I've been to see a group of technical colleges that teach robotics. They want a humanoid upper body for the table top: two seven-axis arms with five-finger hands, and a head that tilts and pans. Students will program gestures and light grasping, and drive it remotely through a camera in the head, over USB. They'd take 20 a year.

What they need:
- 0.5 kg in each hand with the arm straight out and level.
- Fingertips at least 600 mm from the shoulder. A loaded straight arm goes from hanging to level within 3 s.
- Head never higher than 1.2 m above the table, and no more than 550 mm wide with the arms hanging, so that it fits their cupboards.
- At most 18 kg, for two people to lift.
- A base within 400 x 320 mm. The tables have four M8 threads on a 310 x 240 mm rectangle.
- It runs from their enclosed 12 V, 30 A (360 W) supplies, which end in an XT60 lead.
- One push stops every movement, but the controller must stay connected.
- Dry classrooms up to 30 °C, in sessions of 20 minutes.

The college workshops have hand tools and a bench drill, no more. A failed drive must be replaceable there, with one from a catalogue.

They've compared prices, and we only get the order if our works cost stays under €5,000 each.

For whoever picks this up: we have the usual lathes, mills, saws, presses, welding bay and printers. Our regular suppliers do castings, mouldings, sheet metal, gears, heat treatment, circuit boards and coatings.

---

**What a straight arm asks of the shoulder**

The level arm with 0.5 kg in the palm sizes nearly everything, so I start there. I lay out human proportions: 272 mm from shoulder to elbow, 252 mm on to the second wrist axis, and 176 mm to the tip of the middle finger, 700 mm in all. The palm's centre is 594 mm out. I allow 0.3 kg for the hand, 0.6 kg for the forearm and 0.7 kg for the upper arm, all estimates. The shoulder then holds 9.81 × (0.5 × 0.594 + 0.3 × 0.574 + 0.6 × 0.40 + 0.7 × 0.16) = 8.1 N m. The elbow holds about 3.2 N m.

Seven axes and six hand drives an arm, plus two in the neck, make 28 drives. €5,000 over 28 is under €180 an axis for everything, which rules out integrated robot actuators. Catalogue servos cost less, though they aren't priced yet, and a college can reorder them. I take three sizes: 6.9 N m at 12 V, and 1.3 and 0.45 N m at 6 V, each rated at half its stall torque.

On its own spline the large servo is rated at 3.45 N m, far short of 8.1. A 2:1 gear at 90 % efficiency gives 6.2, still short; 3:1 gives 9.3. So both shoulder axes get a 12-tooth pinion on a 36-tooth wheel, module 1, at 24 mm centres. At the rated torque the tooth force is 3.45 / 0.006 = 575 N on a 10 mm face. That bends a tooth's root with about 2.5 × 575 / (10 × 1) = 140 MPa, too much for plastic. Between steel teeth the contact pressure is about 190 × 2.5 × √(575 / (10 × 12) × 4/3) = 1,200 MPa, so the wheels are 16MnCr5, hobbed and case-hardened. The servos' screw eyes are oversized so that the mesh can be set; a printed wall 0.1 mm behind each servo then keeps the pinion from backing out.

**Getting wires past seven moving axes**

I want the arm's supply and servo leads on the swing, turn and roll axes, where turning only twists them. The swing shaft is therefore hollow 7075 aluminium with a 10 mm bore. It passes the forearm's feed and three servo leads. It runs in a 6805 and a 6802 bearing about 60 mm apart. With the arm out sideways these carry under 200 N each. With it straight forward the tooth force brings the 6805 to about 500 N, or 500 / (37 × 7) = 1.9 MPa on its printed seat.

Below the shoulder, and again below the elbow, a hollow aluminium hub has 28 teeth cut on its end. A printed carrier turns round it on two 6805 bearings, with an 18-tooth pinion on its servo. The upper-arm turn is rated at 6.9 × 28/18 × 0.9 / 2 = 4.8 N m against 3.2 needed with the elbow bent; the forearm roll gets 0.9 N m from a mini servo. At its rating the turn's steel pinion presses on the hub's aluminium teeth with about 137 × 2.5 × √(479 / (10.5 × 14.4) × 46/28) = 780 MPa, and 1,100 MPa at a stall. That dents 7075, so this hub needs steel teeth, which aren't in the model yet.

At the elbow, direct drive would leave 3.45 against 3.2 N m, and the servo would sit in the fold. I put it 84 mm up the arm and drive through a toothed belt, 20 to 32 teeth, rated at 5.0 N m. The belt pulls 5.0 / 0.0255 = 196 N, so a spine and two ribs brace the servo's seat, and a jack screw sets the tension.

The wrist has two axes 22 mm apart. The flex servo's case reaches 27.75 mm back from its own shaft, right across the bend axis, so no second servo fits there. The bend servo sits in the forearm and works through a steel crank with a 15 mm arm and one push rod to a 16 mm arm on the wrist. Equal arms would leave the side bend the servo's own 0.65 N m, just short of the 0.66 it needs; these give 0.65 × 16/15 = 0.69. A second rod would share the load, but with unequal arms the two can't both keep their length as the wrist bends. The one rod carries 0.65 / 0.015 = 43 N, and 87 N at a stall. It pulls 3.2 mm from the middle of its screw's 4 mm insert and so tilts it: at the insert's mouth the printed wrist bears about 87 / (4 × 4) × (1 + 6 × 3.2 / 4) = 32 MPa. That is not far below what printed PETG stands, so I'll test it at a stall, together with the hinge pin beside it, which takes nearly the same force.

Finger servos in the forearm would lighten the hand, but their lines would cross both wrist axes and tighten whenever the wrist moved. Six micro servos in the palm, 84 g in all, sit some 170 mm further out than they would there. That costs 0.084 × 9.81 × 0.17 = 0.14 N m at the shoulder, and I accept it. Each digit has a closing and an opening line on one stepped pulley. One pair bends all three joints, so these can't be posed singly.

**Standing it on the table**

The shoulder axis is 712 mm up. A hanging arm then clears the table by 12 mm and the base plate by 6. One central column would leave each shoulder 185 mm out on a printed bracket. Two columns at ±88 mm cut that to 97 mm, and each carries its own arm's loom inside. They are 50 x 1.5 mm stainless tube. With the arm out sideways, arm, load and some 0.6 kg of moving shoulder parts weigh 26 N, and 8.1 + 26 × 0.097 = 10.6 N m on a section modulus of 2,690 mm³ is 4 MPa, so the printed joints decide the stiffness.

The housing's neck has two flats and lies in the strut under a clamp with two M4 screws, so the arm goes in and out whole. With the arm out sideways it levers on the strut's outer edge, 14.5 mm from the screws, and these hold roughly 11.4 / 0.0145 = 790 N between them. I'll pull-test their inserts.

**Fifty-five plastic shapes, twenty robots**

There are 55 different plastic parts, many of them left and right twins. Even at €2,000 a mould that is €110,000, or €5,500 a robot in the first year. Filament printing needs no tools, and a mirrored part costs nothing extra. I choose PETG rather than PLA because the servos run warm inside closed shells. Bearing seats are bored after printing, 0.06 mm tight. Metal goes into the columns and base plate, the gears and shafts, and the wrist's crank and rod. The base plate is 6 mm laser-cut steel, tapped, 350 x 280 mm.

**Power and stopping**

At their ratings the eight large servos take 16 A, and the rest about 7 A through two 6 V converters: 23 of the 30 A. All servos stalled would exceed the supply and could take the controller down, so its program has to cap their total current. The stop button opens a relay that cuts every servo rail while the logic stays on. The 12 V and 6 V feeds have different plugs, so a 6 V feed can't go into a 12 V socket. Fans cool the shoulder housings and forearms. The lift sensors' leads loop outside, where they can snag, so they need a guide that isn't drawn yet; the head's cables run down through the slot in the neck.

**Building and opening it**

Foot, control box, columns and struts go on the plate first. Each arm is built from the shoulder outward: housing and shaft, fork, arm head, then upper arm, elbow, forearm and hand. The complete arms are clamped in, and the neck and head are screwed on last. Replacing a servo takes hand tools, but the elbow's means opening the upper arm, some in hand and neck mean driving out pins, and both servos of a shoulder lie behind a shaft or axle that must be drawn out of a pressed bearing.

**Check against the brief**

The brakes and servo cooling asked for below, the turn hub's steel teeth and the guide for the lift sensors' leads have yet to be drawn into the model, and they hold up its release.

- Payload: met at the shoulder and elbow, not yet shown at the wrist with the hand on edge. The shoulder has 9.3 N m for 8.1 and the elbow 5.0 for 3.2, but the wrist's side bend needs 0.5 × 9.81 × 0.092 + 0.3 × 9.81 × 0.072 = 0.66 N m and is rated at 0.69. With the palm up or down the flex axis carries the load and needs only 0.5. With the load at the fingertips the side bend would need about 1.2, so it belongs in the palm. The side bend's 0.03 N m to spare rests on an estimated hand and a rod without friction; the hand has to be weighed, and the crank shortened if they use it up. The fingers' grip on 0.5 kg has to be worked out too.
- Reach: met, 700 mm for 600.
- Arm raise: 90° at 45°/s is 2.0 s, about 2.3 s with ramps; to be timed.
- Height: met, 1,046 mm upright and about 1,076 mm with the head tilted right back, of 1,200 mm. The tilt servo's 0.65 N m has yet to be checked against the head's weight.
- Width: met, 478 mm of 550 over the elbow sensors.
- Mass: estimated at 16 kg without the brakes; to be weighed.
- Base and table threads: met, 350 x 280 mm of 400 x 320, with 9 mm holes on 310 x 240 mm.
- Supply: met at rated loads without the brakes, with an XT60 inlet. The large servos' plugs are rated at 3 A and bear a 4 A stall only for seconds. A blocked arm can stall for longer, so each of these servos gets an electronic fuse on its servo board, which cuts it off after 2 s above 3 A until the controller resets it. The joint then sinks, so the brakes asked for below have to close on this too.
- Stop: missed in part. One push cuts all drive power and the controller stays on, but there are no brakes, so raised arms sink; people must stand clear. Each arm's swing, lift, turn and elbow need spring-applied brakes that hold the 8.1 and 3.2 N m above without power, yet give way to a firm push by hand, so that nobody stays pinned by an arm; their price and their room among the servos have to be worked out, their current against the supply's 7 A to spare, and their weight against the 2 kg left of the 18 and the shoulder's 1.2 N m to spare. Whether gear friction holds the forearm rolls, wrists, fingers and neck has to be tested.
- Camera over USB: met, in the forehead, with its own socket in the control box.
- 20-minute sessions at 30 °C: not shown. Holding the loaded arm level, a lift servo gives off about 48 × (3.0 / 6.9)² = 9 W and, uncooled, warms by some 10 K a minute; PETG softens near 75 °C. Each arm's lift, turn and elbow servos have no fan, so they need one or a metal heat path, and then have to be tested.
- Catalogue drives: not shown. No make is chosen yet, and the large servo must offer multi-turn running, a joint sensor's input and 135°/s under load. Replacing them with hand tools: to be tested, above all on the shoulder servos, once a way to draw their shafts is worked out.
- Cost: not costed. Catalogue servos, printing without moulds and few machined parts serve it, but all parts, the brakes and the assembly must be priced before release.

design.py (build123d, millimetres) builds the pieces and their assembly, and ends with product, the parts list, where each made piece names the folder of its shop programs. Part 1 of 4:

FILE: design.py
"""Dual-arm humanoid torso: two printed seven-axis arms with five-finger hands and a two-axis head, on two columns."""

import math
from collections import defaultdict, namedtuple
from functools import cache

from build123d import *


CUT, KEEP = Mode.SUBTRACT, Mode.INTERSECT
X, Y, Z = Vector(1, 0, 0), Vector(0, 1, 0), Vector(0, 0, 1)
BOTH = (-1, 1)
FAR = 400

# ---------------------------------------------------------------- sizes
# Arm pieces are drawn for the right arm, hanging: x outward, y forward, z up, the origin on their joint.

# Pose and ranges: swing, lift, turn, elbow, roll, side bend, flex, thumb opposition, thumb curl, finger curl
POSES = {"Right": (32, 19, 6, 3, 35, 10, 3, 43, 22, 42), "Left": (49, 27, -22, 15, 11, 4, -6, 75, 20, 11)}
LIMITS = ((-30, 130), (0, 90), (-60, 60), (0, 110), (-60, 60), (-30, 30), (-30, 30), (0, 80), (0, 85), (0, 85))
TILT, TILT_LIMITS, PAN, PAN_LIMITS = 24, (-30, 30), 8, (-60, 60)
PAYLOAD = 0.5  # kg in each hand

# Screw holes in the prints, as (clearance, counterbore, pilot)
SMALL, USUAL = (2.5, 4.8, 1.7), (3.3, 6.2, 2.3)  # for thread-forming screws 2.2 and 2.9
M3_CLEAR, M3_SINK, BORE_CHAMFER = 3.4, 6.72, 0.4  # in the metal pieces; the countersink is that of ISO 10642
GAP, TIGHT = 0.25, 0.06  # round a bought part in its printed pocket; the interference of a machined bearing seat, or of a spline, in a print
RUNNING, PIN_TIGHT = 0.2, 0.02  # what a printed bore is larger than what turns in it, and smaller than a knurled pin's shank

# Servos: the origin is on the shaft in the top face, the case reaches toward -y. The eyes in the lugs are wider than
# their screws, so that a mesh or a belt is set before these are tightened
Servo = namedtuple("Servo", "length width height offset lug_top lug_under span pitch pair spline spline_top teeth thread hole eye")
BIG = Servo(40.5, 20, 37, 10, -7.5, -10, 54, 48, (-5, 5), 5.9, 6, 25, 3, USUAL, 4)  # standard size, 25T spline
MINI = Servo(35.5, 15, 29, 10, -6, -8, 49, 43, (0,), 5.9, 6, 25, 3, USUAL, 4)
MICRO = Servo(23, 12, 22, 5.5, -4, -6, 32.5, 28, (0,), 4.8, 5.5, 20, 2, SMALL, 2.5)
BIG_STALL, MINI_STALL, MICRO_STALL = 6.9, 1.3, 0.45  # N m
SERVO_BOSS = 2
BACKING = 0.1  # from a shoulder servo's flank to the wall that keeps its pinion in mesh
HORN_D, HORN_UNDER, HORN_FACE, HORN_CIRCLE = 20, 3, 6.5, 7  # 25T horns: a disc with four M3 holes, or two arms with two

# Bearings (bore, outside, width) and circlips (shaft, groove, thickness, outside)
B6805, B6802, B608 = (25, 37, 7), (15, 24, 5), (8, 22, 7)
SEAT_M5 = 0.012  # a bearing seat of class m5 over its nominal size
CLIP_25, CLIP_17 = (25, 23.9, 1.2, 30), (17, 16.2, 1, 21)  # DIN 471
KEY_W, KEY_L, KEY_DEPTH, KEYWAY_W, KEYWAY_TOP = 4, 16, 2.5, 4.02, 10.3  # DIN 6885

# Gears and belt
WHEEL_MODULE, WHEEL_TEETH, WHEEL_PINION, WHEEL_SHIFT = 1, 36, 12, -0.3
HUB_MODULE, HUB_TEETH, HUB_PINION = 0.8, 28, 18
BACKLASH = 0.08
WHEEL_CENTRES = WHEEL_MODULE * (WHEEL_TEETH + WHEEL_PINION) / 2
HUB_CENTRES = HUB_MODULE * (HUB_TEETH + HUB_PINION) / 2
WHEEL_NOSE, WHEEL_COLLAR, WHEEL_LENGTH = 7, 9.5, 19.5
PINION_Z = (2.2, 13)
BELT_PITCH, BELT_TEETH, BELT_X, BELT_BACK = 5, (20, 32), (11, 20), 1.7  # HTD 300-5M-9
BELT_CENTRES, BELT_TAKE_UP = 84.5, 0.55
JACK_Z, JACK_NUT, JACK_LENGTH = -23, 14.5, 12  # the screw that pushes the elbow's servo away, to tension the belt
PULLEY_R = tuple(round(teeth * BELT_PITCH / math.tau - 0.57, 2) for teeth in BELT_TEETH)

# Stand
PLATE_X, PLATE_Y, PLATE_T = 175, 140, 6  # half sizes and thickness
TABLE_HOLE, TABLE_HOLES = 9, [(x * 155, y * 120) for x in BOTH for y in BOTH]
COLUMN_X, COLUMN_D, COLUMN_WALL, COLUMN_TOP = 88, 50, 1.5, 613
LOOM_Z, LOOM_HOLE = 32, 14
FOOT_X, FOOT_Y, FOOT_TOP, FOOT_SEAT = 132, 38, 44, 23.4
FOOT_SCREWS = [(x * 45, y * 22) for x in BOTH for y in BOTH]
FOOT_BOLT_X, FOOT_BOLT_Z, FOOT_BOLT_GRIP = 122, 25, 17
BOX_X, BOX_Y, BOX_TOP, BOX_WALL = 125, (-137, -39), 58, 3
BOX_FLOOR = PLATE_T + BOX_WALL
BOX_SCREWS = [(x * 110, y) for x in BOTH for y in (-50, -124)]
LID_SCREWS = [(x * 120, y) for x in BOTH for y in (-44, -132)]
POWER_BOARD, POWER_AT, POWER_HOLES = (100, 72), (24, -96, 15), [(x * 46, y * 32) for x in BOTH for y in BOTH]
POWER_PLUGS = {"Left forearm": (-32, 28), "Left shoulder": (-16, 28), "converters": (0, 27), "Right shoulder": (16, 28), "Right forearm": (32, 28),
               "head": (32, 9), "Left sensor": (-38, 15), "Right sensor": (-28, 15), "inlet": (42, -18), "stop": (44, 2)}
SOCKET_PEG_AT, SOCKET_PEG_D = (-5.3, 4.8), 1.8  # the peg of the converters' Mega-Fit socket, from its middle
CONTROLLER_AT = (-32, -12.5)
CONVERTERS, CONVERTER_EARS = ((-88, -94), (-50, -94)), 31
STOP_AT, INLET_AT, INLET_SCREWS = (100, -92), (96, BOX_Y[0], 24), 12.5
HEAD_CABLE_AT, LID_HOLE, USB_AT, USB_D = (70, -52), 10, (90, BOX_Y[0], 45), 12

# Torso
SHOULDER_X, SHOULDER_Z = 185, 712
STRUT_Y, SPLIT_GAP = 42, 0.5
STRUT_BOLTS, STRUT_BOLT_GRIP = [(y * 32, 546 + 23 * k) for y in BOTH for k in range(5)], 8
RING_X, RING_BOLT_X, RING_BOLT_Y, RING_BOLT_GRIP = (31, 59.5), 45, 35.5, 12
NECK_D, NECK_FLATS = 60, 56  # the shoulder housing's neck
LEAD_HOLE = (84, 644)
BLOCK_X, BLOCK_Z, BLOCK_SEAT = 48, (665, 699), -64
BLOCK_SCREWS = [(x * 40, z) for x in BOTH for z in (673, 690)]
TAIL, NECK_LEG, NECK_X, NECK_SLOT = (-67, 716), (12, 716), 22, 3.5  # the neck's two cross bolts
TILT_AT, NECK_TOP, KNUCKLE_X = (0, -5, 848), 836, (21, 25)
NECK_BACK = ((-81, 722), (-63, 747), (-40, 781), (-21, 822))
NECK_FRONT = ((11, 824), (7, 800), (9, 780), (18, 757))
LATTICE = ((-57, 745), (12, 761), (3, 781), (1, 809), (-21, 809), (-35, 780))
LATTICE_BARS = (((7, 812), (-37, 786)), ((7, 792), (-22, 808)), ((7, 787), (-44, 770)), ((14, 760), (-35, 788)),
                ((-2, 755), (-14, 779)), ((-4, 754), (-44, 771)), ((-43, 772), (-43, 744)))
LATTICE_BAR = 3.2

# Head, from the tilt axis
PAN_D, PAN_Z, PAN_FRONT, PAN_SCREWS = 54, (28, 92), 41, (58, 84)
KNUCKLE_Z, PAN_HORN_SEAT = (18.5, 26), 26
RIB_X, RIB_T = 13.25, 2.5
TEMPLE, TEMPLE_X, TEMPLE_SEAT, CROWN_Y = (50, 123), 54, 59, 33
HEAD_BOARD = (0, 24, 123)
CAMERA_AT, CAMERA_SCREWS = (0, 118, 173), 13
MASK_WALL, MASK_BACK, MASK_CHIN = 2.5, 12, (92, -17)
MASK_RIM = ((52, 12), (48, 50), (43, 111), (38, 145), (32, 180), (18, 200))
EYES, MOUTH_Z = (30, 117), 46.5

# Shoulder
HOUSING_X, HOUSING_NECK_END, HOUSING_FLOOR = (-125, -45), -157, (-122, -114)
CAP_D, CAP_X, CAP_SCREW_X, CAP_SCREW_SEAT = 90, (-60, -51.5), -56, 47.5
SWING_BEARING_X, SWING_SERVO_X, SWING_SENSOR_EARS = -53, -75.5, 18.5
SWING_BUTTRESS = (14, 28)  # one at each end of the servo's outer flank
FAN_AT, FAN_LEAN = (-83, -41, 0), 10
BIG_FAN, SMALL_FAN = (30, 7, 12), (20, 6, 8)  # size, thickness, half the hole spacing
BOARD, BOARD_T, BOARD_HOLES = (40, 32), 1.6, 17  # servo board
SERVO_PLUGS = ((-13.5, 12), (-2.3, 12), (-13.5, -12), (13.5, -12))
FEED_PLUG, FINGER_PLUG, THUMB_PLUG, FAN_PLUG = (0, -11), (-4.5, 6), (15, 12), (6.8, 12)
SHOULDER_BOARD = (-92, -21, 0)
YOKE_X, CHEEK_Y, CHEEK_R = (-44.5, -39), (36, 46), 23
YOKE_ROOM = ((31, 36), (36, 30), (42, 22), (45.5, 11), (46.5, 0))
SHAFT_D, SHAFT_BORE, SHOULDER_D, PILOT_D, PILOT_H = 17, 10, 28.5, 18, 2
SWING_FLANGE, SWING_CIRCLE, SWING_LENGTH = (50, 6), 19, 84
AXLE_FLANGE, AXLE_CIRCLE, AXLE_SPIGOT, AXLE_LENGTH = (44, 4), 18, 27.5, 97.7
CORE_Y, COVER_Y, LIFT_BEARING_Y, LIFT_SERVO_Y = 26, 34.8, 35, 12.4
LIFT_SEAT_X, LIFT_SEAT_Z, LIFT_LOOM_Y = -19, (-37, -11), (-13, 12)  # the lift servo's seat, and the loom's way past its end
COVER_SCREWS, COVER_SEAT = ((-19, -48), (22, -48), (28, 9), (-20, 14)), 29
TURN_Z, SHOULDER_FLOOR = -64, -56
STRAP_SCREWS, STRAP_FOOT, STRAP_RISE, SHOULDER_STRAP_Y, ELBOW_STRAP_X = [(x * 5, -37) for x in BOTH], 3, 24, -42, 27
SHOULDER_STRAP_TURN, SHOULDER_SEAM_Z, YOKE_HOLE = 55, 13, (-16, 50)  # the hole: place along the swing axis, bearing round it
POT_D, POT_Z, POT_SHAFT, POT_SHAFT_END = 24, (13, 25), 6, 3.5  # heights over the strap's foot

# Gear hub and its carrier, from the hub's flange
HUB_FLANGE, HUB_CIRCLE, HUB_BORE, HUB_NECK = (48, 4), 18.5, 11, 19
HUB_BEARINGS, HUB_SEAT_END, HUB_GEAR = (-6, -32), -35, (-43, -53.5)
CRADLE_WALL, CRADLE_CORNER = 3, 6
CARRIER, CARRIER_BAND, CARRIER_SCREW_Z, CARRIER_SCREW_SPAN, CARRIER_SERVO_Z = 24, (-26, -8), -21, 15, -56

# Upper arm and elbow
UPPER_ARM, ARM_WALL, FORK_X, LUG_R = 272, 2.4, (22, 29), 22
UPPER_SEAT, UPPER_SCREWS, UPPER_SCREW_SEAT = 30, ((33, -145), (-37, -140), (-33, -228)), -5
ELBOW_SERVO_X, ELBOW_SERVO_Y = 7, -10
ELBOW_SERVO_Z = -UPPER_ARM + round(math.sqrt(BELT_CENTRES ** 2 - ELBOW_SERVO_Y ** 2), 1)
ELBOW_SEAT_HALF = 12.5
SEAT_RIBS, SEAT_RIB_T = (-17, 24), 4  # heights over the elbow servo's shaft, and thickness
SEAT_SPINE_X, SEAT_RIB_BACK_X = -13, -20  # the loom and the servo's leads lie over these edges
PANEL_FRONT = ((25, -60), (29, -115), (21, -170), (11, -215), (8, -256))
PANEL_BACK = ((-19, -256), (-26, -215), (-30, -170), (-28, -115), (-21, -60))
PANEL_SCREW, PANEL_SCREW_SEAT = (-8, -232), 22
TONGUE_X, DRUM_R, ELBOW_WALL_X = 21.5, 29, (1.5, 9.5)
PULLEY_CIRCLE, PULLEY_SEAT, PULLEY_SPIGOT, DRIVE_PULLEY_SEAT = 17, 16, 18, 18
ELBOW_AXLE_HEAD, ELBOW_AXLE_END, ELBOW_WASHER_X = (14, 7.7), -26.5, -27
ROLL_AT = (0, -9, -45)

# Forearm and wrist, along the roll axis from the elbow
FOREARM_WALL, FOREARM_END, FOREARM_SEAT = 2.2, -221, 27.5
FOREARM_SCREWS, FOREARM_SCREW_SEAT = [(y * 21, -176) for y in BOTH], 5
FOREARM_BOARD = (-12, 0, -146.5)
FOREARM_FANS = ((-10, 19, -151), (-45, 27, -90))  # bearing round the forearm, radius of the seat, place along it
FOREARM_FLUTES = (9, 12), (-209, -140)
CRANK_Z, CRANK_X, CRANK_ARM, LINK_ARM, ROD_X = -198, (16, 19), 15, 16, (13.6, 15.6)  # the crank's shorter arm adds torque
BEND_Z, FLEX_Z, LINK_X, LINK_Y, EAR_X = -230, -22, 13, 19.5, 13.4
PIVOT_D, PIVOT_L, ROD_EYE = 4, 2.5, 4.03  # shoulder screws of the push rod

# Hand, from the flex axis
CHEEKS, HEEL_Z, PALM_END, BED_X, BACK_X = (20, 26), -22, -80, (-9, -4), 3
FINGER_PITCH, KNUCKLE_AT, FINGER_SERVO_Z, THUMB_SERVO_Z = 18.5, (-3, -92), -55.5, -32
FINGERS = (("index", 1.5, "Medium"), ("middle", 0.5, "Long"), ("ring", -0.5, "Medium"), ("little", -1.5, "Short"))
PHALANX = {"Long": 40, "Medium": 36, "Short": 29, "Middle": 23, "Tip": 21}
FINGER_R, FINGER_HALF, FINGER_SLOT, FINGER_TONGUE, TONGUE_R, FINGER_START, FINGER_PIN = 7.5, 6.5, 3.5, 3.2, 4.5, -8.2, 2
TENDON_X, TENDON_WEB, TENDON_KNOT = 5.2, 6.4, -13.5
TENDON_GROOVES = ((7.2, 3.7), (TENDON_X, 6.1))  # radius and height: the closing line spans the joints, and so needs more travel
THUMB_AT, THUMB_REACH, THUMB_NOTCH = (-8.5, 33, -31), 21, (-39.3, -22)
HAND_SCREWS, HAND_SCREW_SEAT = ((-FINGER_PITCH, -72), (FINGER_PITCH, -72), (-33, -29)), -15

# Skins: rows of (place along the link, from and to across it, from and to the other way, fullness)
STRUT_ROWS = ((538, 57, 119, -40, 40, 2.2), (542, 55, 121, -42, 42, 2.2), (565, 52, 124, -42, 42, 2.3), (595, 42, 134, -42, 42, 2.6),
              (625, 30, 146, -42, 42, 3.4), (648, 29, 147, -41.5, 41.5, 4), (655, 32, 144, -38, 38, 4))
CLAMP_ROWS = ((538, -31, 31, -40, 40, 2.2), (542, -33, 33, -42, 42, 2.2), (595, -33, 33, -42, 42, 2.3), (640, -32, 32, -42, 42, 2.4),
              (651, -29, 29, -41, 41, 2.4), (655, -24, 24, -38, 38, 2.4))
HOUSING_ROWS = ((-125, -34, 34, -32, 32, 2.1), (-119, -40, 40, -35, 35, 2.2), (-105, -44, 44, -39, 39, 2.25), (-85, -48, 48, -45, 45, 2.15),
                (-65, -50, 50, -49, 49, 2), (-45, -50, 50, -50, 50, 2))
YOKE_ROWS = ((-44.5, -49, 49, -49, 49, 2), (-41, -50, 50, -50, 50, 2), (-20, -50, 50, -51, 51, 2.15), (0, -48, 48, -50, 50, 2.3), (26, -47, 47, -46, 46, 2.3))
SHOULDER_ROWS = ((-64, -38, 38, -38, 38, 2), (-45, -37, 42, -41, 41, 2.2), (-22, -37, 45, -43, 43, 2.4), (0, -37, 44, -43, 43, 2.4),
                 (15, -34, 39, -41, 41, 2.4), (26, -27, 31, -36, 36, 2.4), (34, -17, 18, -25, 25, 2.3), (37, -7, 7, -11, 11, 2.2))
UPPER_ROWS = ((-297, -29.5, 29.5, -34, 27, 4), (-272, -29.5, 29.5, -35, 28, 4), (-250, -30, 30, -37, 27, 3.6), (-218, -32.5, 32.5, -40, 22, 3.1),
              (-195, -34.5, 34.5, -42, 27, 2.8), (-165, -36.5, 36.5, -43, 36, 2.6), (-132, -38, 38, -43, 42, 2.5), (-98, -39, 39, -41, 43, 2.3),
              (-65, -38, 38, -38, 38, 2))
ELBOW_ROWS = ((-45, -32, 32, -46, 28, 2.6), (-22, -31, 31, -45, 28, 2.8), (-6, -29, 29, -41, 27, 3.2), (5, -26, 26, -35, 25, 3.6))
FOREARM_ROWS = ((-240, -21.5, 21.5, -25, 25, 3.6), (-220, -22.5, 22.5, -26, 26, 3.6), (-190, -23.5, 23.5, -27, 27, 3.5), (-150, -26.5, 26.5, -29, 29, 3.3),
                (-105, -31.5, 31.5, -34, 34, 3.1), (-68, -32, 32, -37, 37, 2.7), (-46, -32, 32, -37, 37, 2.6))
HAND_ROWS = ((-87, -11, 7, -38, 38, 5), (-82, -16, 13, -39, 39, 5.5), (-73, -19, 17.5, -39.5, 39.5, 6), (-45, -20, 18, -40, 40.5, 6),
             (-18, -19, 17.5, -40, 41, 5.5), (0, -15, 15, -38, 40, 4.5), (7, -10, 10, -34, 38, 3.5))
# Mask rows: height, half width, depth of the face, then how far nose and lips, cheeks and eye sockets stand out of it
MASK_ROWS = ((-12, 14, 98, 0, 0, 0), (-6, 28, 108, 2, 0, 0), (7, 41, 114, 5, 0, 0), (24, 49, 115, 1, 0, 0), (40, 54, 117, 7, 0, 0), (53, 56, 118, 7, 1, 0),
             (66, 58, 118, 4, 4, 0), (78, 60, 118, 22, 9, 0), (96, 61, 117, 15, 12, 0), (116, 62, 115, 5, 0, -6), (135, 62, 115, 2, 0, 0),
             (156, 58, 112, 0, 0, 0), (176, 48, 100, 0, 0, 0), (189, 34, 82, 0, 0, 0), (196, 17, 58, 0, 0, 0))


# ---------------------------------------------------------------- features

def polar(radius, angle):
    return radius * math.cos(math.radians(angle)), radius * math.sin(math.radians(angle))


def ring_of(radius, count=4, first=45):
    return [polar(radius, first + 360 * k / count) for k in range(count)]


def facing(at, way, up=None):
    """A place at a point with its z along way and, if given, its y along up."""
    return Location(Plane(at, z_dir=way) if up is None else Plane(at, x_dir=Vector(up).cross(Vector(way)), z_dir=way))


def across(axis, at):
    """The sketch plane square to an axis: (y, z) across X, (x, z) across Y, (x, y) across Z."""
    return Plane.YZ.offset(at) if axis is X else Plane.XZ.offset(-at) if axis is Y else Plane.XY.offset(at)


def rod(d, places, start, end, mode=Mode.ADD):
    """A cylinder along the z of each place."""
    with Locations([p * Pos(0, 0, (start + end) / 2) for p in (places if isinstance(places, list) else [places])]):
        Cylinder(d / 2, abs(end - start), mode=mode)


def bore(d, places, start, end):
    rod(d, places, start, end, CUT)


def slab(axis, span, outline, r=0, mode=Mode.ADD, place=Pos()):
    """A polygon with corner radius r, or a sketch, extruded along an axis from span[0] to span[1]."""
    with BuildSketch(Plane(place * across(axis, span[0]).location)) as sketch:
        if isinstance(outline, list):
            Polygon(*outline, align=None)
            if r:
                fillet(sketch.vertices(), r)
        else:
            add(outline)
    extrude(sketch.sketch, amount=span[1] - span[0], dir=(place * Pos(axis)).position - place.position, mode=mode)


def corners(us, vs):
    (u0, u1), (v0, v1) = sorted(us), sorted(vs)
    return [(u0, v0), (u1, v0), (u1, v1), (u0, v1)]


def block(xs, ys, zs, r=0, axis=Z, mode=Mode.ADD, place=Pos()):
    """A box between limits, its edges along axis rounded by r."""
    span, us, vs = (xs, ys, zs) if axis is X else (ys, xs, zs) if axis is Y else (zs, xs, ys)
    slab(axis, span, corners(us, vs), r, mode, place)


def pocket(xs, ys, zs, r=0, axis=Z, place=Pos()):
    block(xs, ys, zs, r, axis, CUT, place)


def about(half):
    return -half, half


def spun(profile, place=Pos(), mode=Mode.ADD):
    """A profile of (radius, z) revolved about the z of a place."""
    with BuildSketch(Plane(place * Plane.XZ.location)) as sketch:
        Polygon(*profile, align=None)
    revolve(sketch.sketch, Axis(place.position, Plane(place).z_dir), mode=mode)


def hull(*discs):
    """The outline stretched round discs (u, v, radius), given anticlockwise."""
    normals = []
    for (u, v, r), (u1, v1, r1) in zip(discs, discs[1:] + discs[:1]):
        normals.append(math.degrees(math.atan2(v1 - v, u1 - u) - math.acos((r - r1) / math.hypot(u1 - u, v1 - v))))
    edges, rim = [], lambda disc, angle: Vector(disc[:2]) + Vector(polar(disc[2], angle))
    for k, disc in enumerate(discs):
        a, b = normals[k - 1], normals[k]
        if disc[2]:
            edges.append(Edge.make_three_point_arc(rim(disc, a), rim(disc, a + (b - a) % 360 / 2), rim(disc, b)))
        edges.append(Edge.make_line(rim(disc, b), rim(discs[(k + 1) % len(discs)], b)))
    return Face(Wire(edges))


def flowing(*runs):
    """The closed outline of smooth runs of points, each joined to the next by a line."""
    edges = []
    for run, following in zip(runs, runs[1:] + runs[:1]):
        if len(run) > 1:
            edges.append(Edge.make_spline([Vector(p) for p in run]))
        edges.append(Edge.make_line(run[-1], following[0]))
    return Face(Wire(edges))


def even(rows, count, sizes=4):
    """Rows at even steps, on curves that pass through the given rows and never overshoot them."""
    steps = [math.hypot(b[0] - a[0], max(abs(v - u) for u, v in zip(a[1:sizes + 1], b[1:sizes + 1]))) for a, b in zip(rows, rows[1:])]
    rates = [[(v - u) / h for u, v in zip(a, b)] for a, b, h in zip(rows, rows[1:], steps)]
    slopes = [rates[0], *([2 * p * q / (p + q) if p * q > 0 else 0 for p, q in zip(a, b)] for a, b in zip(rates, rates[1:])), rates[-1]]
    for i in range(count):
        s, k = i * sum(steps) / (count - 1), 0
        while k < len(steps) - 1 and s > steps[k]:
            s, k = s - steps[k], k + 1
        t, h = s / steps[k], steps[k]
        yield [(1 + 2 * t) * (1 - t) ** 2 * a + t * (1 - t) ** 2 * h * p + t * t * (3 - 2 * t) * b + t * t * (t - 1) * h * q
               for a, b, p, q in zip(rows[k], rows[k + 1], slopes[k], slopes[k + 1])]


def section(at, u0, u1, v0, v1, n, axis):
    """A closed section u0 to u1 by v0 to v1; n is its fullness: 2 an ellipse, 6 nearly square."""
    points = []
    for u, v in ring_of(1, 24, 135):
        size = (abs(u) ** n + abs(v) ** n) ** (-1 / n)
        points.append(across(axis, at).from_local_coords(((u0 + u1 + (u1 - u0) * u * size) / 2, (v0 + v1 + (v1 - v0) * v * size) / 2)))
    return Wire([Edge.make_spline(points, periodic=True, parameters=list(range(25)))])


@cache
def skin(rows, wall=0, axis=Z, count=12):
    """A smooth solid through rows (at, u0, u1, v0, v1, n). With a wall: the room inside it."""
    return Solid.make_loft([section(at, u0 + wall, u1 - wall, v0 + wall, v1 - wall, n, axis) for at, u0, u1, v0, v1, n in even(rows, count)])


def flank(rows, at, v):
    """The lesser u at which a skin passes v."""
    _, u0, u1, v0, v1, n = min(even(rows, 200), key=lambda row: abs(row[0] - at))
    return round((u0 + u1 - (u1 - u0) * (1 - abs((2 * v - v0 - v1) / (v1 - v0)) ** n) ** (1 / n)) / 2, 1)


def handed(piece):
    """The left-hand twin of a piece."""
    twin = piece.mirror(Plane.YZ)
    with BuildPart() as part:
        add(twin)
    return part.part


def radial(axis, at, points, way=1):
    """Places on the plane across an axis, their z along it."""
    return [facing(across(axis, at).from_local_coords(p), axis * way) for p in points]


def screw_holes(places, hole, grip, length, sink=FAR):
    """For thread-forming screws whose heads bear at the places: counterbore, clearance hole through the grip, and pilot hole."""
    clear, head, pilot = hole
    if sink:
        bore(head, places, 0, sink)
    if grip:
        bore(clear, places, -grip, 0)
    if length:
        bore(pilot, places, -length - 1, -grip)


def score(rows, depth, xs, zs):
    """What a shallow groove takes from a skin, between limits."""
    with BuildPart() as part:
        block(xs, about(60), zs)
        add(skin(rows, depth), mode=CUT)
    return part.part


def hexagon(flats, places, start, end, mode=CUT):
    for place in places:
        slab(Z, (start, end), ring_of(flats / math.sqrt(3), 6, 0), mode=mode, place=place)


def bearing_seat(size, place, lip):
    """A seat with a lead-in, open toward the place's z and as deep as the bearing; behind it a lip that bears on the outer ring."""
    r, inner = (size[1] - TIGHT) / 2, size[1] / 2 - 0.14 * (size[1] - size[0])
    spun([(0, 0.5), (r + 0.4, 0.5), (r + 0.4, 0), (r, -0.4), (r, -size[2]), (inner, -size[2]), (inner, -size[2] - lip), (0, -size[2] - lip)], place, CUT)


def gear_outline(module, teeth, shift=0):
    """Involute teeth of 20 degrees, one of them on the y axis."""
    pitch, pressure = module * teeth / 2, math.radians(20)
    base, tip, root = pitch * math.cos(pressure), pitch + module * (1 + shift), pitch - module * (1.25 - shift)
    involute = lambda r: math.tan(math.acos(base / r)) - math.acos(base / r)
    half = lambda r: math.degrees((module * (math.pi / 2 + 2 * shift * math.tan(pressure)) - BACKLASH) / (2 * pitch) + involute(pitch) - involute(max(r, base)))
    low, edges = max(root, base), []
    for k in range(teeth):
        at = lambda r, side, k=k: polar(r, 90 + 360 * k / teeth + side * half(r))
        for side in BOTH:
            edges.append(Edge.make_three_point_arc(at(low, side), at((low + tip) / 2, side), at(tip, side)))
            if low > root:
                edges.append(Edge.make_line(at(root, side), at(low, side)))
        edges.append(Edge.make_three_point_arc(at(tip, -1), at(tip, 0), at(tip, 1)))
        edges.append(Edge.make_three_point_arc(at(root, 1), at(root, 0, k + 0.5), at(root, -1, k + 1)))
    return Face(Wire(edges))


def spline_outline(servo, tight=0):
    return [polar((servo.spline - tight) / 2 - 0.2 * (k % 2), 90 + 180 * k / servo.teeth) for k in range(2 * servo.teeth)]


def lug_screws(servo, place, hung=False):
    """Where the heads of a servo's screws bear: on its lugs, or under them if it hangs."""
    face = Pos(0, 0, servo.lug_under) * Rot(0, 180, 0) if hung else Pos(0, 0, servo.lug_top)
    return [place * Pos(x, end * servo.pitch / 2 - servo.offset) * face for end in BOTH for x in servo.pair]


def servo_seat(servo, place, hung=False, reach=20, lead=0, play=GAP, backing=GAP):
    """The pocket for a servo's case, the way in for its lugs, pilot holes for its screws, and a hole in one flank for its lead."""
    xs = (-servo.width / 2 - GAP, servo.width / 2 + backing)
    ends = lambda length: (-servo.offset - length / 2 - play, -servo.offset + length / 2 + play)
    pocket(xs, ends(servo.length), (-servo.height - 0.5, SERVO_BOSS + 0.5), place=place)
    pocket(xs, ends(servo.span), (servo.lug_top - reach, servo.lug_top) if hung else (servo.lug_under, servo.lug_under + reach), place=place)
    screw_holes(lug_screws(servo, place, hung), servo.hole, 0, 9.5 if servo.hole is USUAL else 6.5, 0)
    if lead:
        pocket((0, lead), about(4), (-servo.height - 0.5, 10 - servo.height), place=place)


def horn_screws(place, grip, count=2):
    return [place * Pos(x, y, HORN_FACE + grip) for x, y in ring_of(HORN_CIRCLE, count, 0)]


def board_screws(place):
    return [place * Pos(x * BOARD_HOLES, 0, BOARD_T) for x in BOTH]


def fan_screws(fan, place):
    return [place * Pos(x * fan[2], y * fan[2], fan[1]) for x in BOTH for y in BOTH]


def fan_seat(fan, place):
    pocket(about(fan[0] / 2 + GAP), about(fan[0] / 2 + GAP), (0, 20), 1, place=place)
    bore(fan[0] - 3, place, -8, 0)
    screw_holes(fan_screws(fan, place), SMALL, 0, 13, 0)
    bore(3, place * Pos(0, fan[0] / 2 - 1), -8, 0)


def beside(servo, centres):
    """How far from a wheel's axis a servo lies, flank on, so that its pinion meshes."""
    return math.sqrt(centres ** 2 - servo.offset ** 2)


def carrier_servo(servo):
    return facing((servo.offset, beside(servo, HUB_CENTRES), CARRIER_SERVO_Z), Z, X)


def carrier_screws(seat, z, side):
    return radial(X, side * seat, [(y * CARRIER_SCREW_SPAN, z + CARRIER_SCREW_Z) for y in BOTH], side)


def strap_screws(place):
    return [place * Pos(x, y, STRAP_FOOT) for x, y in STRAP_SCREWS]


# Where the bought units sit in their links
SWING_SERVO = facing((SWING_SERVO_X, beside(BIG, WHEEL_CENTRES), BIG.offset), X, Z)
LIFT_SERVO = facing((0, LIFT_SERVO_Y, -WHEEL_CENTRES), Y, -X)
ELBOW_SERVO = facing((ELBOW_SERVO_X, ELBOW_SERVO_Y, ELBOW_SERVO_Z), X, -Z)
BEND_SERVO = facing((CRANK_X[0] - HORN_FACE, 0, CRANK_Z), X, -Z)
FLEX_SERVO = facing((0, HORN_FACE - CHEEKS[0], FLEX_Z), -Y, -Z)
FINGER_SERVOS = [facing((BED_X[1] + MICRO.lug_top, k * FINGER_PITCH, FINGER_SERVO_Z), -X, Z) for _, k, _ in FINGERS]
THUMB_SERVO = facing((BED_X[1] + MICRO.lug_top, MICRO.offset, THUMB_SERVO_Z), -X, Y)
OPPOSE_SERVO = facing((*THUMB_AT[:2], HEEL_Z + SERVO_BOSS), -Z, -X)
TILT_SERVO = facing((KNUCKLE_X[0] - HORN_FACE, *TILT_AT[1:]), X, Z)
PAN_SERVO = facing((0, 0, PAN_Z[0] + B6805[2] + HORN_FACE), -Z, -Y)
SHOULDER_FAN = Pos(FAN_AT) * Rot(0, 0, -FAN_LEAN) * facing((0, 0, 0), -Y, -X)
FOREARM_FAN_SEATS = [Rot(0, 0, turn) * facing((r, 0, z), X, Z) for turn, r, z in FOREARM_FANS]
SHOULDER_BOARD_SEAT, FOREARM_BOARD_SEAT, HEAD_BOARD_SEAT = facing(SHOULDER_BOARD, -Y, X), facing(FOREARM_BOARD, X, -Z), facing(HEAD_BOARD, -Y, Z)
SHOULDER_STRAP, ELBOW_STRAP = facing((0, SHOULDER_STRAP_Y, 0), -Y, Z) * Rot(0, 0, SHOULDER_STRAP_TURN), facing((ELBOW_STRAP_X, 0, 0), X, Z)
SWING_SENSOR = facing((HOUSING_FLOOR[0], 0, 0), -X, Z)
SWING_SENSOR_SCREWS = [SWING_SENSOR * Pos(0, y * SWING_SENSOR_EARS, 2) for y in BOTH]
CAP_SCREWS = [Rot(45 + 90 * k, 0, 0) * Pos(CAP_SCREW_X, 0, CAP_SCREW_SEAT) for k in range(4)]
SWING_KEY_Z = SWING_BEARING_X - YOKE_X[0] - WHEEL_LENGTH / 2
AXLE_KEY_Z = LIFT_BEARING_Y - CHEEK_Y[1] - WHEEL_LENGTH / 2
INLET, USB_SOCKET = facing(INLET_AT, -Y, Z), facing(USB_AT, -Y, Z)
LID_GROMMET = Pos(*HEAD_CABLE_AT, BOX_TOP)
LOOM_BUSHES = radial(Y, BOX_Y[1] - BOX_WALL, [(x * COLUMN_X, LOOM_Z) for x in BOTH], -1)
JACK_NUT_SEAT = ELBOW_SERVO * facing((0, JACK_NUT, JACK_Z), -Y, Z)
JACK_SEAT = ELBOW_SERVO * facing((0, BIG.length / 2 - BIG.offset + JACK_LENGTH, JACK_Z), Y, Z)
CAMERA = facing(CAMERA_AT, Y, Z)
CAMERA_SCREW_SEATS = [CAMERA * Pos(x * CAMERA_SCREWS, 0, -BOARD_T) * Rot(0, 180, 0) for x in BOTH]


# ---------------------------------------------------------------- bought parts

def shank(d, length):
    return [(0, -length), (0.38 * d, -length), (d / 2, 0.12 * d - length), (d / 2, 0)]


def make_cap_screw(d, length):
    head, key = {2: (3.8, 1.5), 3: (5.5, 2.5), 4: (7, 3), 5: (8.5, 4), 6: (10, 5)}[d]
    with BuildPart() as part:
        spun([*shank(d, length), (head / 2, 0), (head / 2, 0.9 * d), (head / 2 - 0.09 * d, d), (0, d)])
        hexagon(key, [Pos()], 0.45 * d, d)
    return part.part


def make_button_screw(d, length):
    with BuildPart() as part:
        spun([*shank(d, length), (0.95 * d, 0), (0.95 * d, 0.08 * d), (0.86 * d, 0.22 * d), (0.42 * d, 0.55 * d), (0, 0.55 * d)])
        hexagon({3: 2, 4: 2.5, 5: 3}[d], [Pos()], 0.2 * d, d)
    return part.part


def make_sunk_screw(d, length):
    with BuildPart() as part:
        spun([*shank(d, length)[:3], (d / 2, -0.62 * d), (1.12 * d, 0), (0, 0)])
        hexagon({3: 2, 4: 2.5}[d], [Pos()], -0.4 * d, 0)
    return part.part


def make_tapping_screw(d, length):
    with BuildPart() as part:
        spun([(0, -length), (0.1 * d, -length), (d / 2, 0.8 * d - length), (d / 2, 0), (0.95 * d, 0), (0.95 * d, 0.48 * d), (0.62 * d, 0.83 * d), (0, 0.83 * d)])
        for turn in (0, 90):
            pocket(about(0.45 * d), about(0.11 * d), (0.38 * d, d), place=Rot(0, 0, turn))
    return part.part


def make_pan_screw(d, length):
    with BuildPart() as part:
        spun([*shank(d, length), (d, 0), (d, 0.45 * d), (0.65 * d, 0.8 * d), (0, 0.8 * d)])
        for turn in (0, 90):
            pocket(about(0.45 * d), about(0.11 * d), (0.38 * d, d), place=Rot(0, 0, turn))
    return part.part


def make_shoulder_screw():
    with BuildPart() as part:
        spun([*shank(3, 3), (PIVOT_D / 2, 0), (PIVOT_D / 2, PIVOT_L), (3.5, PIVOT_L), (3.5, PIVOT_L + 2), (0, PIVOT_L + 2)])
        hexagon(2, [Pos()], PIVOT_L + 0.5, PIVOT_L + 2)
    return part.part


def make_nut(d):
    flats, height = {4: (7, 3.2), 5: (8, 4.7)}[d]
    with BuildPart() as part:
        hexagon(flats, [Pos()], 0, height, Mode.ADD)
        bore(d, Pos(), 0, height)
    return part.part


def make_ring(inside, outside, start, end):
    with BuildPart() as part:
        rod(outside, Pos(), start, end)
        bore(inside, Pos(), start, end)
    return part.part


def make_insert(d, length):
    return make_ring(d, d + 1, -length, 0)


def make_pin(d, length):
    """One end is knurled 0.2 over its size and bites into the print; the knurl isn't drawn"""
    with BuildPart() as part:
        rod(d, Pos(), 0, length)
        chamfer(part.edges().filter_by(GeomType.CIRCLE), 0.2)
    return part.part


def make_inner_ring(size):
    return make_ring(size[0], size[0] + 0.32 * (size[1] - size[0]), 0, size[2])


def make_outer_ring(size):
    d, outside, width = size
    seal, ring = (d + 0.32 * (outside - d)) / 2 + 0.05, (outside - 0.32 * (outside - d)) / 2
    with BuildPart() as part:
        spun([(seal, 0.3), (ring, 0.3), (ring, 0), (outside / 2, 0), (outside / 2, width), (ring, width), (ring, width - 0.3), (seal, width - 0.3)])
    return part.part


def make_circlip(size):
    _, groove, thickness, outside = size
    ears = [Pos(x * 2.6, -outside / 2 + 0.2) for x in BOTH]
    with BuildPart() as part:
        rod(outside, Pos(), -thickness, 0)
        rod(3.6, ears, -thickness, 0)
        bore(groove, Pos(), -thickness, 0)
        bore(1.6, ears, -thickness, 0)
        pocket(about(1), (-outside, 0), (-thickness, 0))
    return part.part


def make_key():
    with BuildPart() as part:
        slab(Z, (0, KEY_W), hull((0, -(KEY_L - KEY_W) / 2, KEY_W / 2), (0, (KEY_L - KEY_W) / 2, KEY_W / 2)))
    return part.part


def make_servo_case(servo):
    middle = Pos(0, -servo.offset)
    with BuildPart() as part:
        block(about(servo.width / 2), about(servo.length / 2), (-servo.height, 0), 1.5, place=middle)
        block(about(servo.width / 2 - 1), about(servo.span / 2), (servo.lug_under, servo.lug_top), 2, place=middle)
        rod(min(servo.width - 2, 13), Pos(), 0, SERVO_BOSS)
        bore(servo.spline + 0.1, Pos(), -3.1, SERVO_BOSS)
        bore(servo.eye, lug_screws(servo, Pos()), servo.lug_under - servo.lug_top, 0)
    return part.part


def make_servo_spline(servo):
    with BuildPart() as part:
        rod(servo.spline, Pos(), -3, SERVO_BOSS)
        slab(Z, (SERVO_BOSS, servo.spline_top), spline_outline(servo))
        bore(servo.thread, Pos(), -1, servo.spline_top)
    return part.part


def make_servo_horn(holes):
    with BuildPart() as part:
        rod(BIG.spline, Pos(), -3, HORN_UNDER)
        if holes == 2:
            slab(Z, (HORN_UNDER, HORN_FACE), hull((-HORN_CIRCLE, 0, 3), (0, 0, 6), (HORN_CIRCLE, 0, 3), (0, 0, 6)))
        else:
            rod(HORN_D, Pos(), HORN_UNDER, HORN_FACE)
        bore(3, horn_screws(Pos(), 0, holes), HORN_UNDER - HORN_FACE, 0)
    return part.part


def make_pinion(module, teeth, shift=0):
    with BuildPart() as part:
        slab(Z, PINION_Z, gear_outline(module, teeth, shift))
        slab(Z, (0, BIG.spline_top), spline_outline(BIG, 0.02), mode=CUT)
        screw_holes(Pos(0, 0, BIG.spline_top + 3), (3.2, 6, 0), 3, 0)
    return part.part


def make_belt():
    wheels = lambda out: hull((0, BELT_CENTRES, PULLEY_R[0] + out), (0, 0, PULLEY_R[1] + out))  # without its teeth
    with BuildPart() as part:
        slab(Z, BELT_X, wheels(BELT_BACK))
        slab(Z, BELT_X, wheels(0.02), mode=CUT)
    return part.part


def make_pot_case():
    with BuildPart() as part:
        rod(POT_D, Pos(), *POT_Z)
        rod(9, Pos(), POT_Z[0] - 3, POT_Z[0])
        block((-6, 6), (POT_D / 2 - 2, POT_D / 2 + 4), (POT_Z[0] + 5, POT_Z[0] + 7))
        bore(POT_SHAFT + 0.1, Pos(), 0, POT_Z[0] + 4.1)
    return part.part


def make_pot_shaft():
    with BuildPart() as part:
        rod(POT_SHAFT, Pos(), POT_SHAFT_END, POT_Z[0] + 4)
    return part.part


def make_ring_pot_case():
    with BuildPart() as part:
        rod(28, Pos(), 0, 6)
        slab(Z, (0, 2), hull((0, -SWING_SENSOR_EARS, 3.5), (0, SWING_SENSOR_EARS, 3.5)))
        bore(19.1, Pos(), 0, 6)
        bore(SMALL[0], [Pos(0, y * SWING_SENSOR_EARS) for y in BOTH], 0, 2)
    return part.part


def make_fan(fan):
    size, thickness, _ = fan
    with BuildPart() as part:
        block(about(size / 2), about(size / 2), (0, thickness), 2)
        bore(size - 2, Pos(), 0, thickness)
        rod(0.42 * size, Pos(), 0.5, thickness)
        for turn in (45, 135):
            block(about(size / 2), about(0.04 * size), (thickness - 1, thickness), place=Rot(0, 0, turn))
        for k in range(6):
            block((0.15 * size, size / 2 - 1.6), about(0.09 * size), about(0.25), place=Rot(0, 0, 60 * k) * Pos(0, 0, thickness / 2 - 0.6) * Rot(35, 0, 0))
        bore(SMALL[0], fan_screws(fan, Pos()), -thickness, 0)
    return part.part


def make_camera():
    with BuildPart() as part:
        block(about(16), about(12), (-BOARD_T, 0), 2)
        block(about(8), about(8), (0, 4))
        rod(14, Pos(), 4, 10)
        bore(9, Pos(), 9, 10)
        block(about(5), (-11, -6), (-6, -BOARD_T))
        bore(SMALL[0], [Pos(x * CAMERA_SCREWS, 0) for x in BOTH], -BOARD_T, 0)
    return part.part


def make_converter():
    with BuildPart() as part:
        block(about(17), about(26), (0, 20), 2)
        slab(Z, (0, 2), hull((0, -CONVERTER_EARS, 5), (0, CONVERTER_EARS, 5)))
        for k in range(-2, 3):
            pocket((6 * k - 1.5, 6 * k + 1.5), about(26), (17, 20))
        bore(USUAL[0], [Pos(0, y * CONVERTER_EARS) for y in BOTH], 0, 2)
    return part.part


def make_stop_button():
    """For a 22 mm panel hole (IEC 60947-5-1)."""
    with BuildPart() as part:
        spun([(0, -34), (10, -34), (10, -12), (11, -12), (11, 0), (15, 0), (15, 7), (9, 7), (9, 13), (18, 15), (18, 20), (12, 24), (0, 25)])
    return part.part


def make_usb_socket():
    with BuildPart() as part:
        spun([(0, -18), (5, -18), (5, -10), (USB_D / 2, -10), (USB_D / 2, 0), (7.5, 0), (7.5, 1.5), (7, 2), (0, 2)])
        pocket(about(4.2), about(1.3), (-5, 2), 1.2)
    return part.part


def make_grommet():
    r = LID_HOLE / 2
    with BuildPart() as part:
        spun([(2.9, -1.5), (r - 0.3, -1.5), (r + 0.7, 0), (r, 0), (r, BOX_WALL), (r + 1.5, BOX_WALL), (r + 1, BOX_WALL + 1.5), (2.9, BOX_WALL + 1.5)])
    return part.part


def make_loom_bush():
    """Lines the way through the box's wall, the foot and the column's wall."""
    r = LOOM_HOLE / 2
    with BuildPart() as part:
        spun([(r - 1, -20), (r - 0.3, -20), (r, -19.5), (r, 0), (r + 2, 0), (r + 2, 1.5), (r - 0.3, 1.5), (r - 1, 0.8)])
    return part.part


def make_inlet():
    """XT60E-M panel plug."""
    with BuildPart() as part:
        slab(Z, (0, 2.5), hull((-INLET_SCREWS, 0, 6), (INLET_SCREWS, 0, 6)))
        block(about(8), about(4.2), (-12, 0), 1.5)
        pocket(about(7), about(3.2), (-6, 2.5), 1)
        rod(3.5, [Pos(x * 3.6, 0) for x in BOTH], -16, 0)
        bore(USUAL[0], [Pos(x * INLET_SCREWS, 0) for x in BOTH], 0, 2.5)
    return part.part


# ---------------------------------------------------------------- stand

def make_base_plate():
    with BuildPart() as part:
        block(about(PLATE_X), about(PLATE_Y), (0, PLATE_T), 15)
        for d, holes in ((TABLE_HOLE, TABLE_HOLES), (6, FOOT_SCREWS), (4, BOX_SCREWS)):
            bore(d, radial(Z, 0, holes), 0, PLATE_T)
    return part.part


def foot_bolts(way=-1):
    return radial(Y, way * FOOT_BOLT_GRIP, [(x * FOOT_BOLT_X, FOOT_BOLT_Z) for x in BOTH], way)


def make_foot():
    with BuildPart() as part:
        block(about(FOOT_X), about(FOOT_Y), (PLATE_T, FOOT_TOP), 14)
        chamfer(part.faces().sort_by(Axis.Z)[-1].edges(), 2)
        for x in BOTH:
            spun([(0, 0), (COLUMN_D / 2, 0), (COLUMN_D / 2, FOOT_TOP - 1), (COLUMN_D / 2 + 1, FOOT_TOP), (0, FOOT_TOP)], Pos(x * COLUMN_X, 0), CUT)
            pocket((x * COLUMN_X, x * FAR), about(1), (0, FOOT_TOP))
            bore(LOOM_HOLE, facing((x * COLUMN_X, 0, LOOM_Z), -Y), 0, FOOT_Y)
        screw_holes(foot_bolts(), (5.5, 10, 0), 2 * FOOT_BOLT_GRIP, 0)
        hexagon(8.3, foot_bolts(1), 0, FOOT_Y)
        screw_holes(radial(Z, FOOT_SEAT, FOOT_SCREWS), (6.6, 13, 0), FOOT_SEAT, 0)
    return part.part


def make_column():
    with BuildPart() as part:
        rod(COLUMN_D, Pos(), PLATE_T, COLUMN_TOP)
        bore(COLUMN_D - 2 * COLUMN_WALL, Pos(), PLATE_T, COLUMN_TOP)
        bore(LOOM_HOLE, facing((0, 0, LOOM_Z), -Y), 0, COLUMN_D)
    return part.part


def power_screws():
    return [Pos(POWER_AT) * Pos(x, y, BOARD_T) for x, y in POWER_HOLES]


def converter_screws():
    return [Pos(x, y + end * CONVERTER_EARS, POWER_AT[2] + 2) for x, y in CONVERTERS for end in BOTH]


def inlet_screws():
    return [INLET * Pos(x * INLET_SCREWS, 0, 2.5) for x in BOTH]


def make_control_box():
    with BuildPart() as part:
        block(about(BOX_X), BOX_Y, (PLATE_T, BOX_TOP), 5)
        pocket(about(BOX_X - BOX_WALL), (BOX_Y[0] + BOX_WALL, BOX_Y[1] - BOX_WALL), (BOX_FLOOR, BOX_TOP), 2)
        rod(8, radial(Z, 0, LID_SCREWS), BOX_FLOOR, BOX_TOP)
        rod(7, power_screws(), BOX_FLOOR - POWER_AT[2] - BOARD_T, -BOARD_T)
        rod(9, converter_screws(), BOX_FLOOR - POWER_AT[2] - 2, -2)
        block(about(17), (BOX_FLOOR - INLET_AT[2], 6), (-8, 0), place=INLET)
        pocket(about(8 + GAP), about(4.2 + GAP), (-8, 0), place=INLET)
        bore(USB_D + RUNNING, USB_SOCKET, -BOX_WALL, 0)
        screw_holes(power_screws() + converter_screws() + inlet_screws(), USUAL, 0, 11, 0)
        screw_holes(radial(Z, BOX_TOP + BOX_WALL, LID_SCREWS), USUAL, 0, 13, 0)
        bore(4.5, radial(Z, 0, BOX_SCREWS), 0, BOX_FLOOR)
        bore(LOOM_HOLE, radial(Y, BOX_Y[1], [(x * COLUMN_X, LOOM_Z) for x in BOTH]), -BOX_WALL, 0)
        pocket((POWER_AT[0] + CONTROLLER_AT[0] - 7, POWER_AT[0] + CONTROLLER_AT[0] + 7), (BOX_Y[0], BOX_Y[0] + BOX_WALL), (POWER_AT[2] + 2, POWER_AT[2] + 14), 2, Y)  # the USB plug's way
        for k in range(6):
            pocket((-100 + 12 * k, -96 + 12 * k), (BOX_Y[0], BOX_Y[0] + BOX_WALL), (20, 46), 1.5, Y)
    return part.part


def make_box_lid():
    with BuildPart() as part:
        block(about(BOX_X), BOX_Y, (BOX_TOP, BOX_TOP + BOX_WALL), 5)
        chamfer(part.faces().sort_by(Axis.Z)[-1].edges(), 0.8)
        for d, holes in ((USUAL[0], LID_SCREWS), (22.3, [STOP_AT]), (LID_HOLE, [HEAD_CABLE_AT])):
            bore(d, radial(Z, BOX_TOP, holes), 0, BOX_WALL)
        for k in range(6):
            pocket((-100 + 12 * k, -96 + 12 * k), (-115, -75), (BOX_TOP, BOX_TOP + BOX_WALL), 1.5)
    return part.part


def make_board(size, holes, d):
    with BuildPart() as part:
        block(about(size[0] / 2), about(size[1] / 2), (0, BOARD_T))
        bore(d, radial(Z, 0, holes), 0, BOARD_T)
    return part.part


def make_power_board():
    blank = make_board(POWER_BOARD, POWER_HOLES, 3.2)
    with BuildPart() as part:
        add(blank)
        bore(SOCKET_PEG_D, [Pos(POWER_PLUGS["converters"]) * Pos(SOCKET_PEG_AT)], 0, BOARD_T)
    return part.part


def make_servo_board():
    return make_board(BOARD, [(x * BOARD_HOLES, 0) for x in BOTH], 2.7)


# ---------------------------------------------------------------- torso

def neck_outline(play=0):
    """The shoulder housing's neck, round with two flats that take the swing's torque."""
    return (Face(Wire.make_circle(NECK_D / 2 + play)) & Face.make_rect(NECK_FLATS + 2 * play, FAR)).face()


def ring_bolts(z):
    return radial(Z, z, [(RING_BOLT_X, y * RING_BOLT_Y) for y in BOTH])


def strut_bolts(side, x=COLUMN_X):
    return radial(X, x + side * STRUT_BOLT_GRIP, STRUT_BOLTS, side)


@cache
def make_right_strut():
    with BuildPart() as post:
        block(RING_X, about(STRUT_Y), (626, SHOULDER_Z - SPLIT_GAP), 5)
        slab(Y, about(STRUT_Y + 1), [(20, 620), (70, 620), (70, 626), (45, 626), (20, 664)], mode=CUT)
    with BuildPart() as part:
        add(skin(STRUT_ROWS))
        pocket((COLUMN_X - SPLIT_GAP, FAR), about(FAR), (500, 700))
        add(post)
        slab(X, (20, 70), neck_outline(), mode=CUT, place=Pos(0, 0, SHOULDER_Z))
        bore(COLUMN_D, Pos(COLUMN_X, 0), 500, COLUMN_TOP)
        slab(Y, about(14), [(COLUMN_X, 605), (COLUMN_X, 648), (53, 648), (53, 695), (36, 695), (36, 634), (68, 605)], mode=CUT)  # the loom's way
        bore(4.5, strut_bolts(-1), -STRUT_BOLT_GRIP, 0)
        hexagon(7.3, strut_bolts(-1), 0, 60)
        for y, z in STRUT_BOLTS:  # each nut's way opens outward where its wall would run thin
            pocket((0, flank(STRUT_ROWS, z, abs(y) + 5.2)), (y, 2 * y), (z - 3.65, z + 3.65))
        bore(5, ring_bolts(SHOULDER_Z), -10, 0)
        bore(6, radial(Y, -STRUT_Y, BLOCK_SCREWS[2:]), 0, 12)
        bore(6, radial(Y, 0, [LEAD_HOLE], -1), 0, 50)
    return part.part


def make_left_strut():
    return handed(make_right_strut())


def make_column_clamp():
    with BuildPart() as part:
        add(skin(CLAMP_ROWS))
        pocket((-FAR, SPLIT_GAP), about(FAR), (500, 700))
        bore(COLUMN_D, Pos(), 500, COLUMN_TOP)
        bore(COLUMN_D - 6, Pos(), COLUMN_TOP, 646)
        screw_holes(strut_bolts(1, 0), (4.5, 7.8, 0), STRUT_BOLT_GRIP, 0)
    return part.part


def make_shoulder_clamp():
    with BuildPart() as part:
        block(RING_X, about(STRUT_Y), (SHOULDER_Z - 60, SHOULDER_Z + 41), 33, X)
        fillet(part.edges().filter_by(Axis.X, reverse=True), 5)
        pocket(about(FAR), about(FAR), (600, SHOULDER_Z + SPLIT_GAP))
        slab(X, (20, 70), neck_outline(), mode=CUT, place=Pos(0, 0, SHOULDER_Z))
        bore(4.5, ring_bolts(SHOULDER_Z), 0, RING_BOLT_GRIP)
        for y in BOTH:  # open counterbores
            slab(Z, (SHOULDER_Z + RING_BOLT_GRIP, 800), hull((RING_BOLT_X, y * RING_BOLT_Y, 3.9), (RING_BOLT_X, y * 60, 3.9)), mode=CUT)
    return part.part


def neck_bolts(side):
    """The seats of the two cross bolts' heads (side -1) and nuts."""
    return [facing((side * 32, *TAIL), X * side), facing((side * 14, *NECK_LEG), X * side)]

def make_centre_block():
    low, deck = BLOCK_Z
    with BuildPart() as part:
        slab(X, about(BLOCK_X), hull((-71, low + 2, 2), (-STRUT_Y, low, 0), (-STRUT_Y, deck, 0), (-60, 720, 14), (*TAIL, 17)))
        fillet(part.edges().filter_by(lambda e: abs(e.center().X) > BLOCK_X - 1 and e.center().Y < -STRUT_Y - 0.5 and e.center().Z > low + 0.1), 1.5)
        pocket(about(NECK_X + GAP), about(FAR), (deck, 800))
        pocket(about(29), (-100, -68), (600, 705))
        block(about(27.5), (-STRUT_Y, 30), BLOCK_Z)
        pocket(about(20), (-36, -4), (low + 4, deck), 4)
        slab(X, about(NECK_SLOT - GAP), hull((-2, deck - 1, 0), (26, deck - 1, 0), (*NECK_LEG, 9)))
        bore(5.5, neck_bolts(-1), -80, 0)
        bore(10, neck_bolts(-1)[0], 0, 20)
        hexagon(8.3, neck_bolts(1)[:1], 0, 20)
        screw_holes(radial(Y, BLOCK_SEAT, BLOCK_SCREWS, -1), (5.5, 9.5, 0), -STRUT_Y - BLOCK_SEAT, 0)
    return part.part


def make_neck_strut():
    _, tilt_y, tilt_z = TILT_AT
    with BuildSketch() as windows:
        Polygon(*LATTICE, align=None)
        for a, b in LATTICE_BARS:
            add(hull((*a, LATTICE_BAR / 2), (*b, LATTICE_BAR / 2)), mode=CUT)
    with BuildPart() as part:
        slab(X, about(NECK_X), flowing([(-58, 703)], [(-2, 742)], [(2, 706)], [(22, 706)], NECK_FRONT[::-1], [(11, NECK_TOP)], [(-21, NECK_TOP)], NECK_BACK[::-1]))
        rod(30.5, facing((0, *TAIL), X), -NECK_X, NECK_X)
        slab(X, about(FAR), Sketch([f.fillet_2d(0.6, f.vertices()) for f in windows.faces() if f.area > 12]), mode=CUT)
        pocket(about(NECK_SLOT), about(FAR), (690, 809))
        pocket(about(NECK_SLOT), (-FAR, -16), (809, 822))
        rod(12, facing((0, *TAIL), X), -NECK_SLOT, NECK_SLOT)
        slab(X, (GAP - KNUCKLE_X[0], 14), hull((-18, NECK_TOP - 1, 0), (9, NECK_TOP - 1, 0), (tilt_y, tilt_z + 5, 11.5)))
        servo_seat(MINI, TILT_SERVO, lead=20)
        pocket(about(20), (10, 20), (MINI.lug_under, 0), place=TILT_SERVO)
        bore(4 + RUNNING, facing(TILT_AT, -X), 16, 30)
        bore(5.5, neck_bolts(-1), -80, 20)
        bore(10, neck_bolts(-1)[1], 0, 20)
        hexagon(8.3, neck_bolts(1)[1:], 0, 20)
    return part.part


# ---------------------------------------------------------------- head

TILT_HORN = facing((KNUCKLE_X[0] - HORN_FACE, 0, 0), X, Z)
PAN_GRIP = PAN_Z[0] + B6805[2] - PAN_HORN_SEAT


def make_neck_knuckle():
    (under, top), seat = KNUCKLE_Z, (B6805[0] + TIGHT) / 2
    with BuildPart() as part:
        slab(X, about(KNUCKLE_X[1]), hull((0, 0, 11), (15, under, 0), (13, top, 0), (-13, top, 0), (-17, under - 8, 0)))
        slab(Y, about(30), [(-26, -15), (26, -15), (26, under - 1), (19, top), (-19, top), (-26, under - 1)], mode=KEEP)
        slab(Y, about(30), [(-KNUCKLE_X[0], -15), (KNUCKLE_X[0], -15), (KNUCKLE_X[0], under - 1), (20, under), (-20, under), (-KNUCKLE_X[0], under - 1)], mode=CUT)
        spun([(0, under + 3), (SHOULDER_D / 2, under + 3), (SHOULDER_D / 2, PAN_Z[0]), (seat, PAN_Z[0]), (seat, PAN_Z[0] + 6.5),
              (seat - 0.5, PAN_Z[0] + B6805[2]), (0, PAN_Z[0] + B6805[2])])
        screw_holes(horn_screws(PAN_SERVO, PAN_GRIP), USUAL, PAN_GRIP, 0, 10)
        screw_holes(horn_screws(TILT_HORN, 3), USUAL, 3, 0)
        bore(4 - PIN_TIGHT, facing((0, 0, 0), -X), 0, 30)
    return part.part


def pan_screws():
    return radial(Y, PAN_FRONT + 3.6, [(0, z) for z in PAN_SCREWS])


def make_pan_housing():
    low, high = PAN_Z
    with BuildPart() as part:
        rod(PAN_D, Pos(), low, high)
        chamfer(part.edges().filter_by(GeomType.CIRCLE), 1)
        slab(Z, (low + 8, high), [(-22, 14), (22, 14), (RIB_X, PAN_FRONT), (-RIB_X, PAN_FRONT)])
        bore(PAN_D - 6, Pos(), 52, high)
        spun([(21, low), (23.5, low), (23.5, low + 2), (21, low + 2)], mode=CUT)
        bearing_seat(B6805, facing((0, 0, low), -Z), 4)
        servo_seat(MINI, PAN_SERVO, True, 50)
        pocket(about(HORN_D / 2 + 0.5), about(7.5), (-20, HORN_FACE), 2, place=PAN_SERVO)
        screw_holes(pan_screws(), USUAL, 0, 9, 0)
    return part.part


def mask_screws():
    return [facing((x * TEMPLE_SEAT, *TEMPLE), X * x) for x in BOTH] + [Pos(0, CROWN_Y, MASK_ROWS[-1][0])]
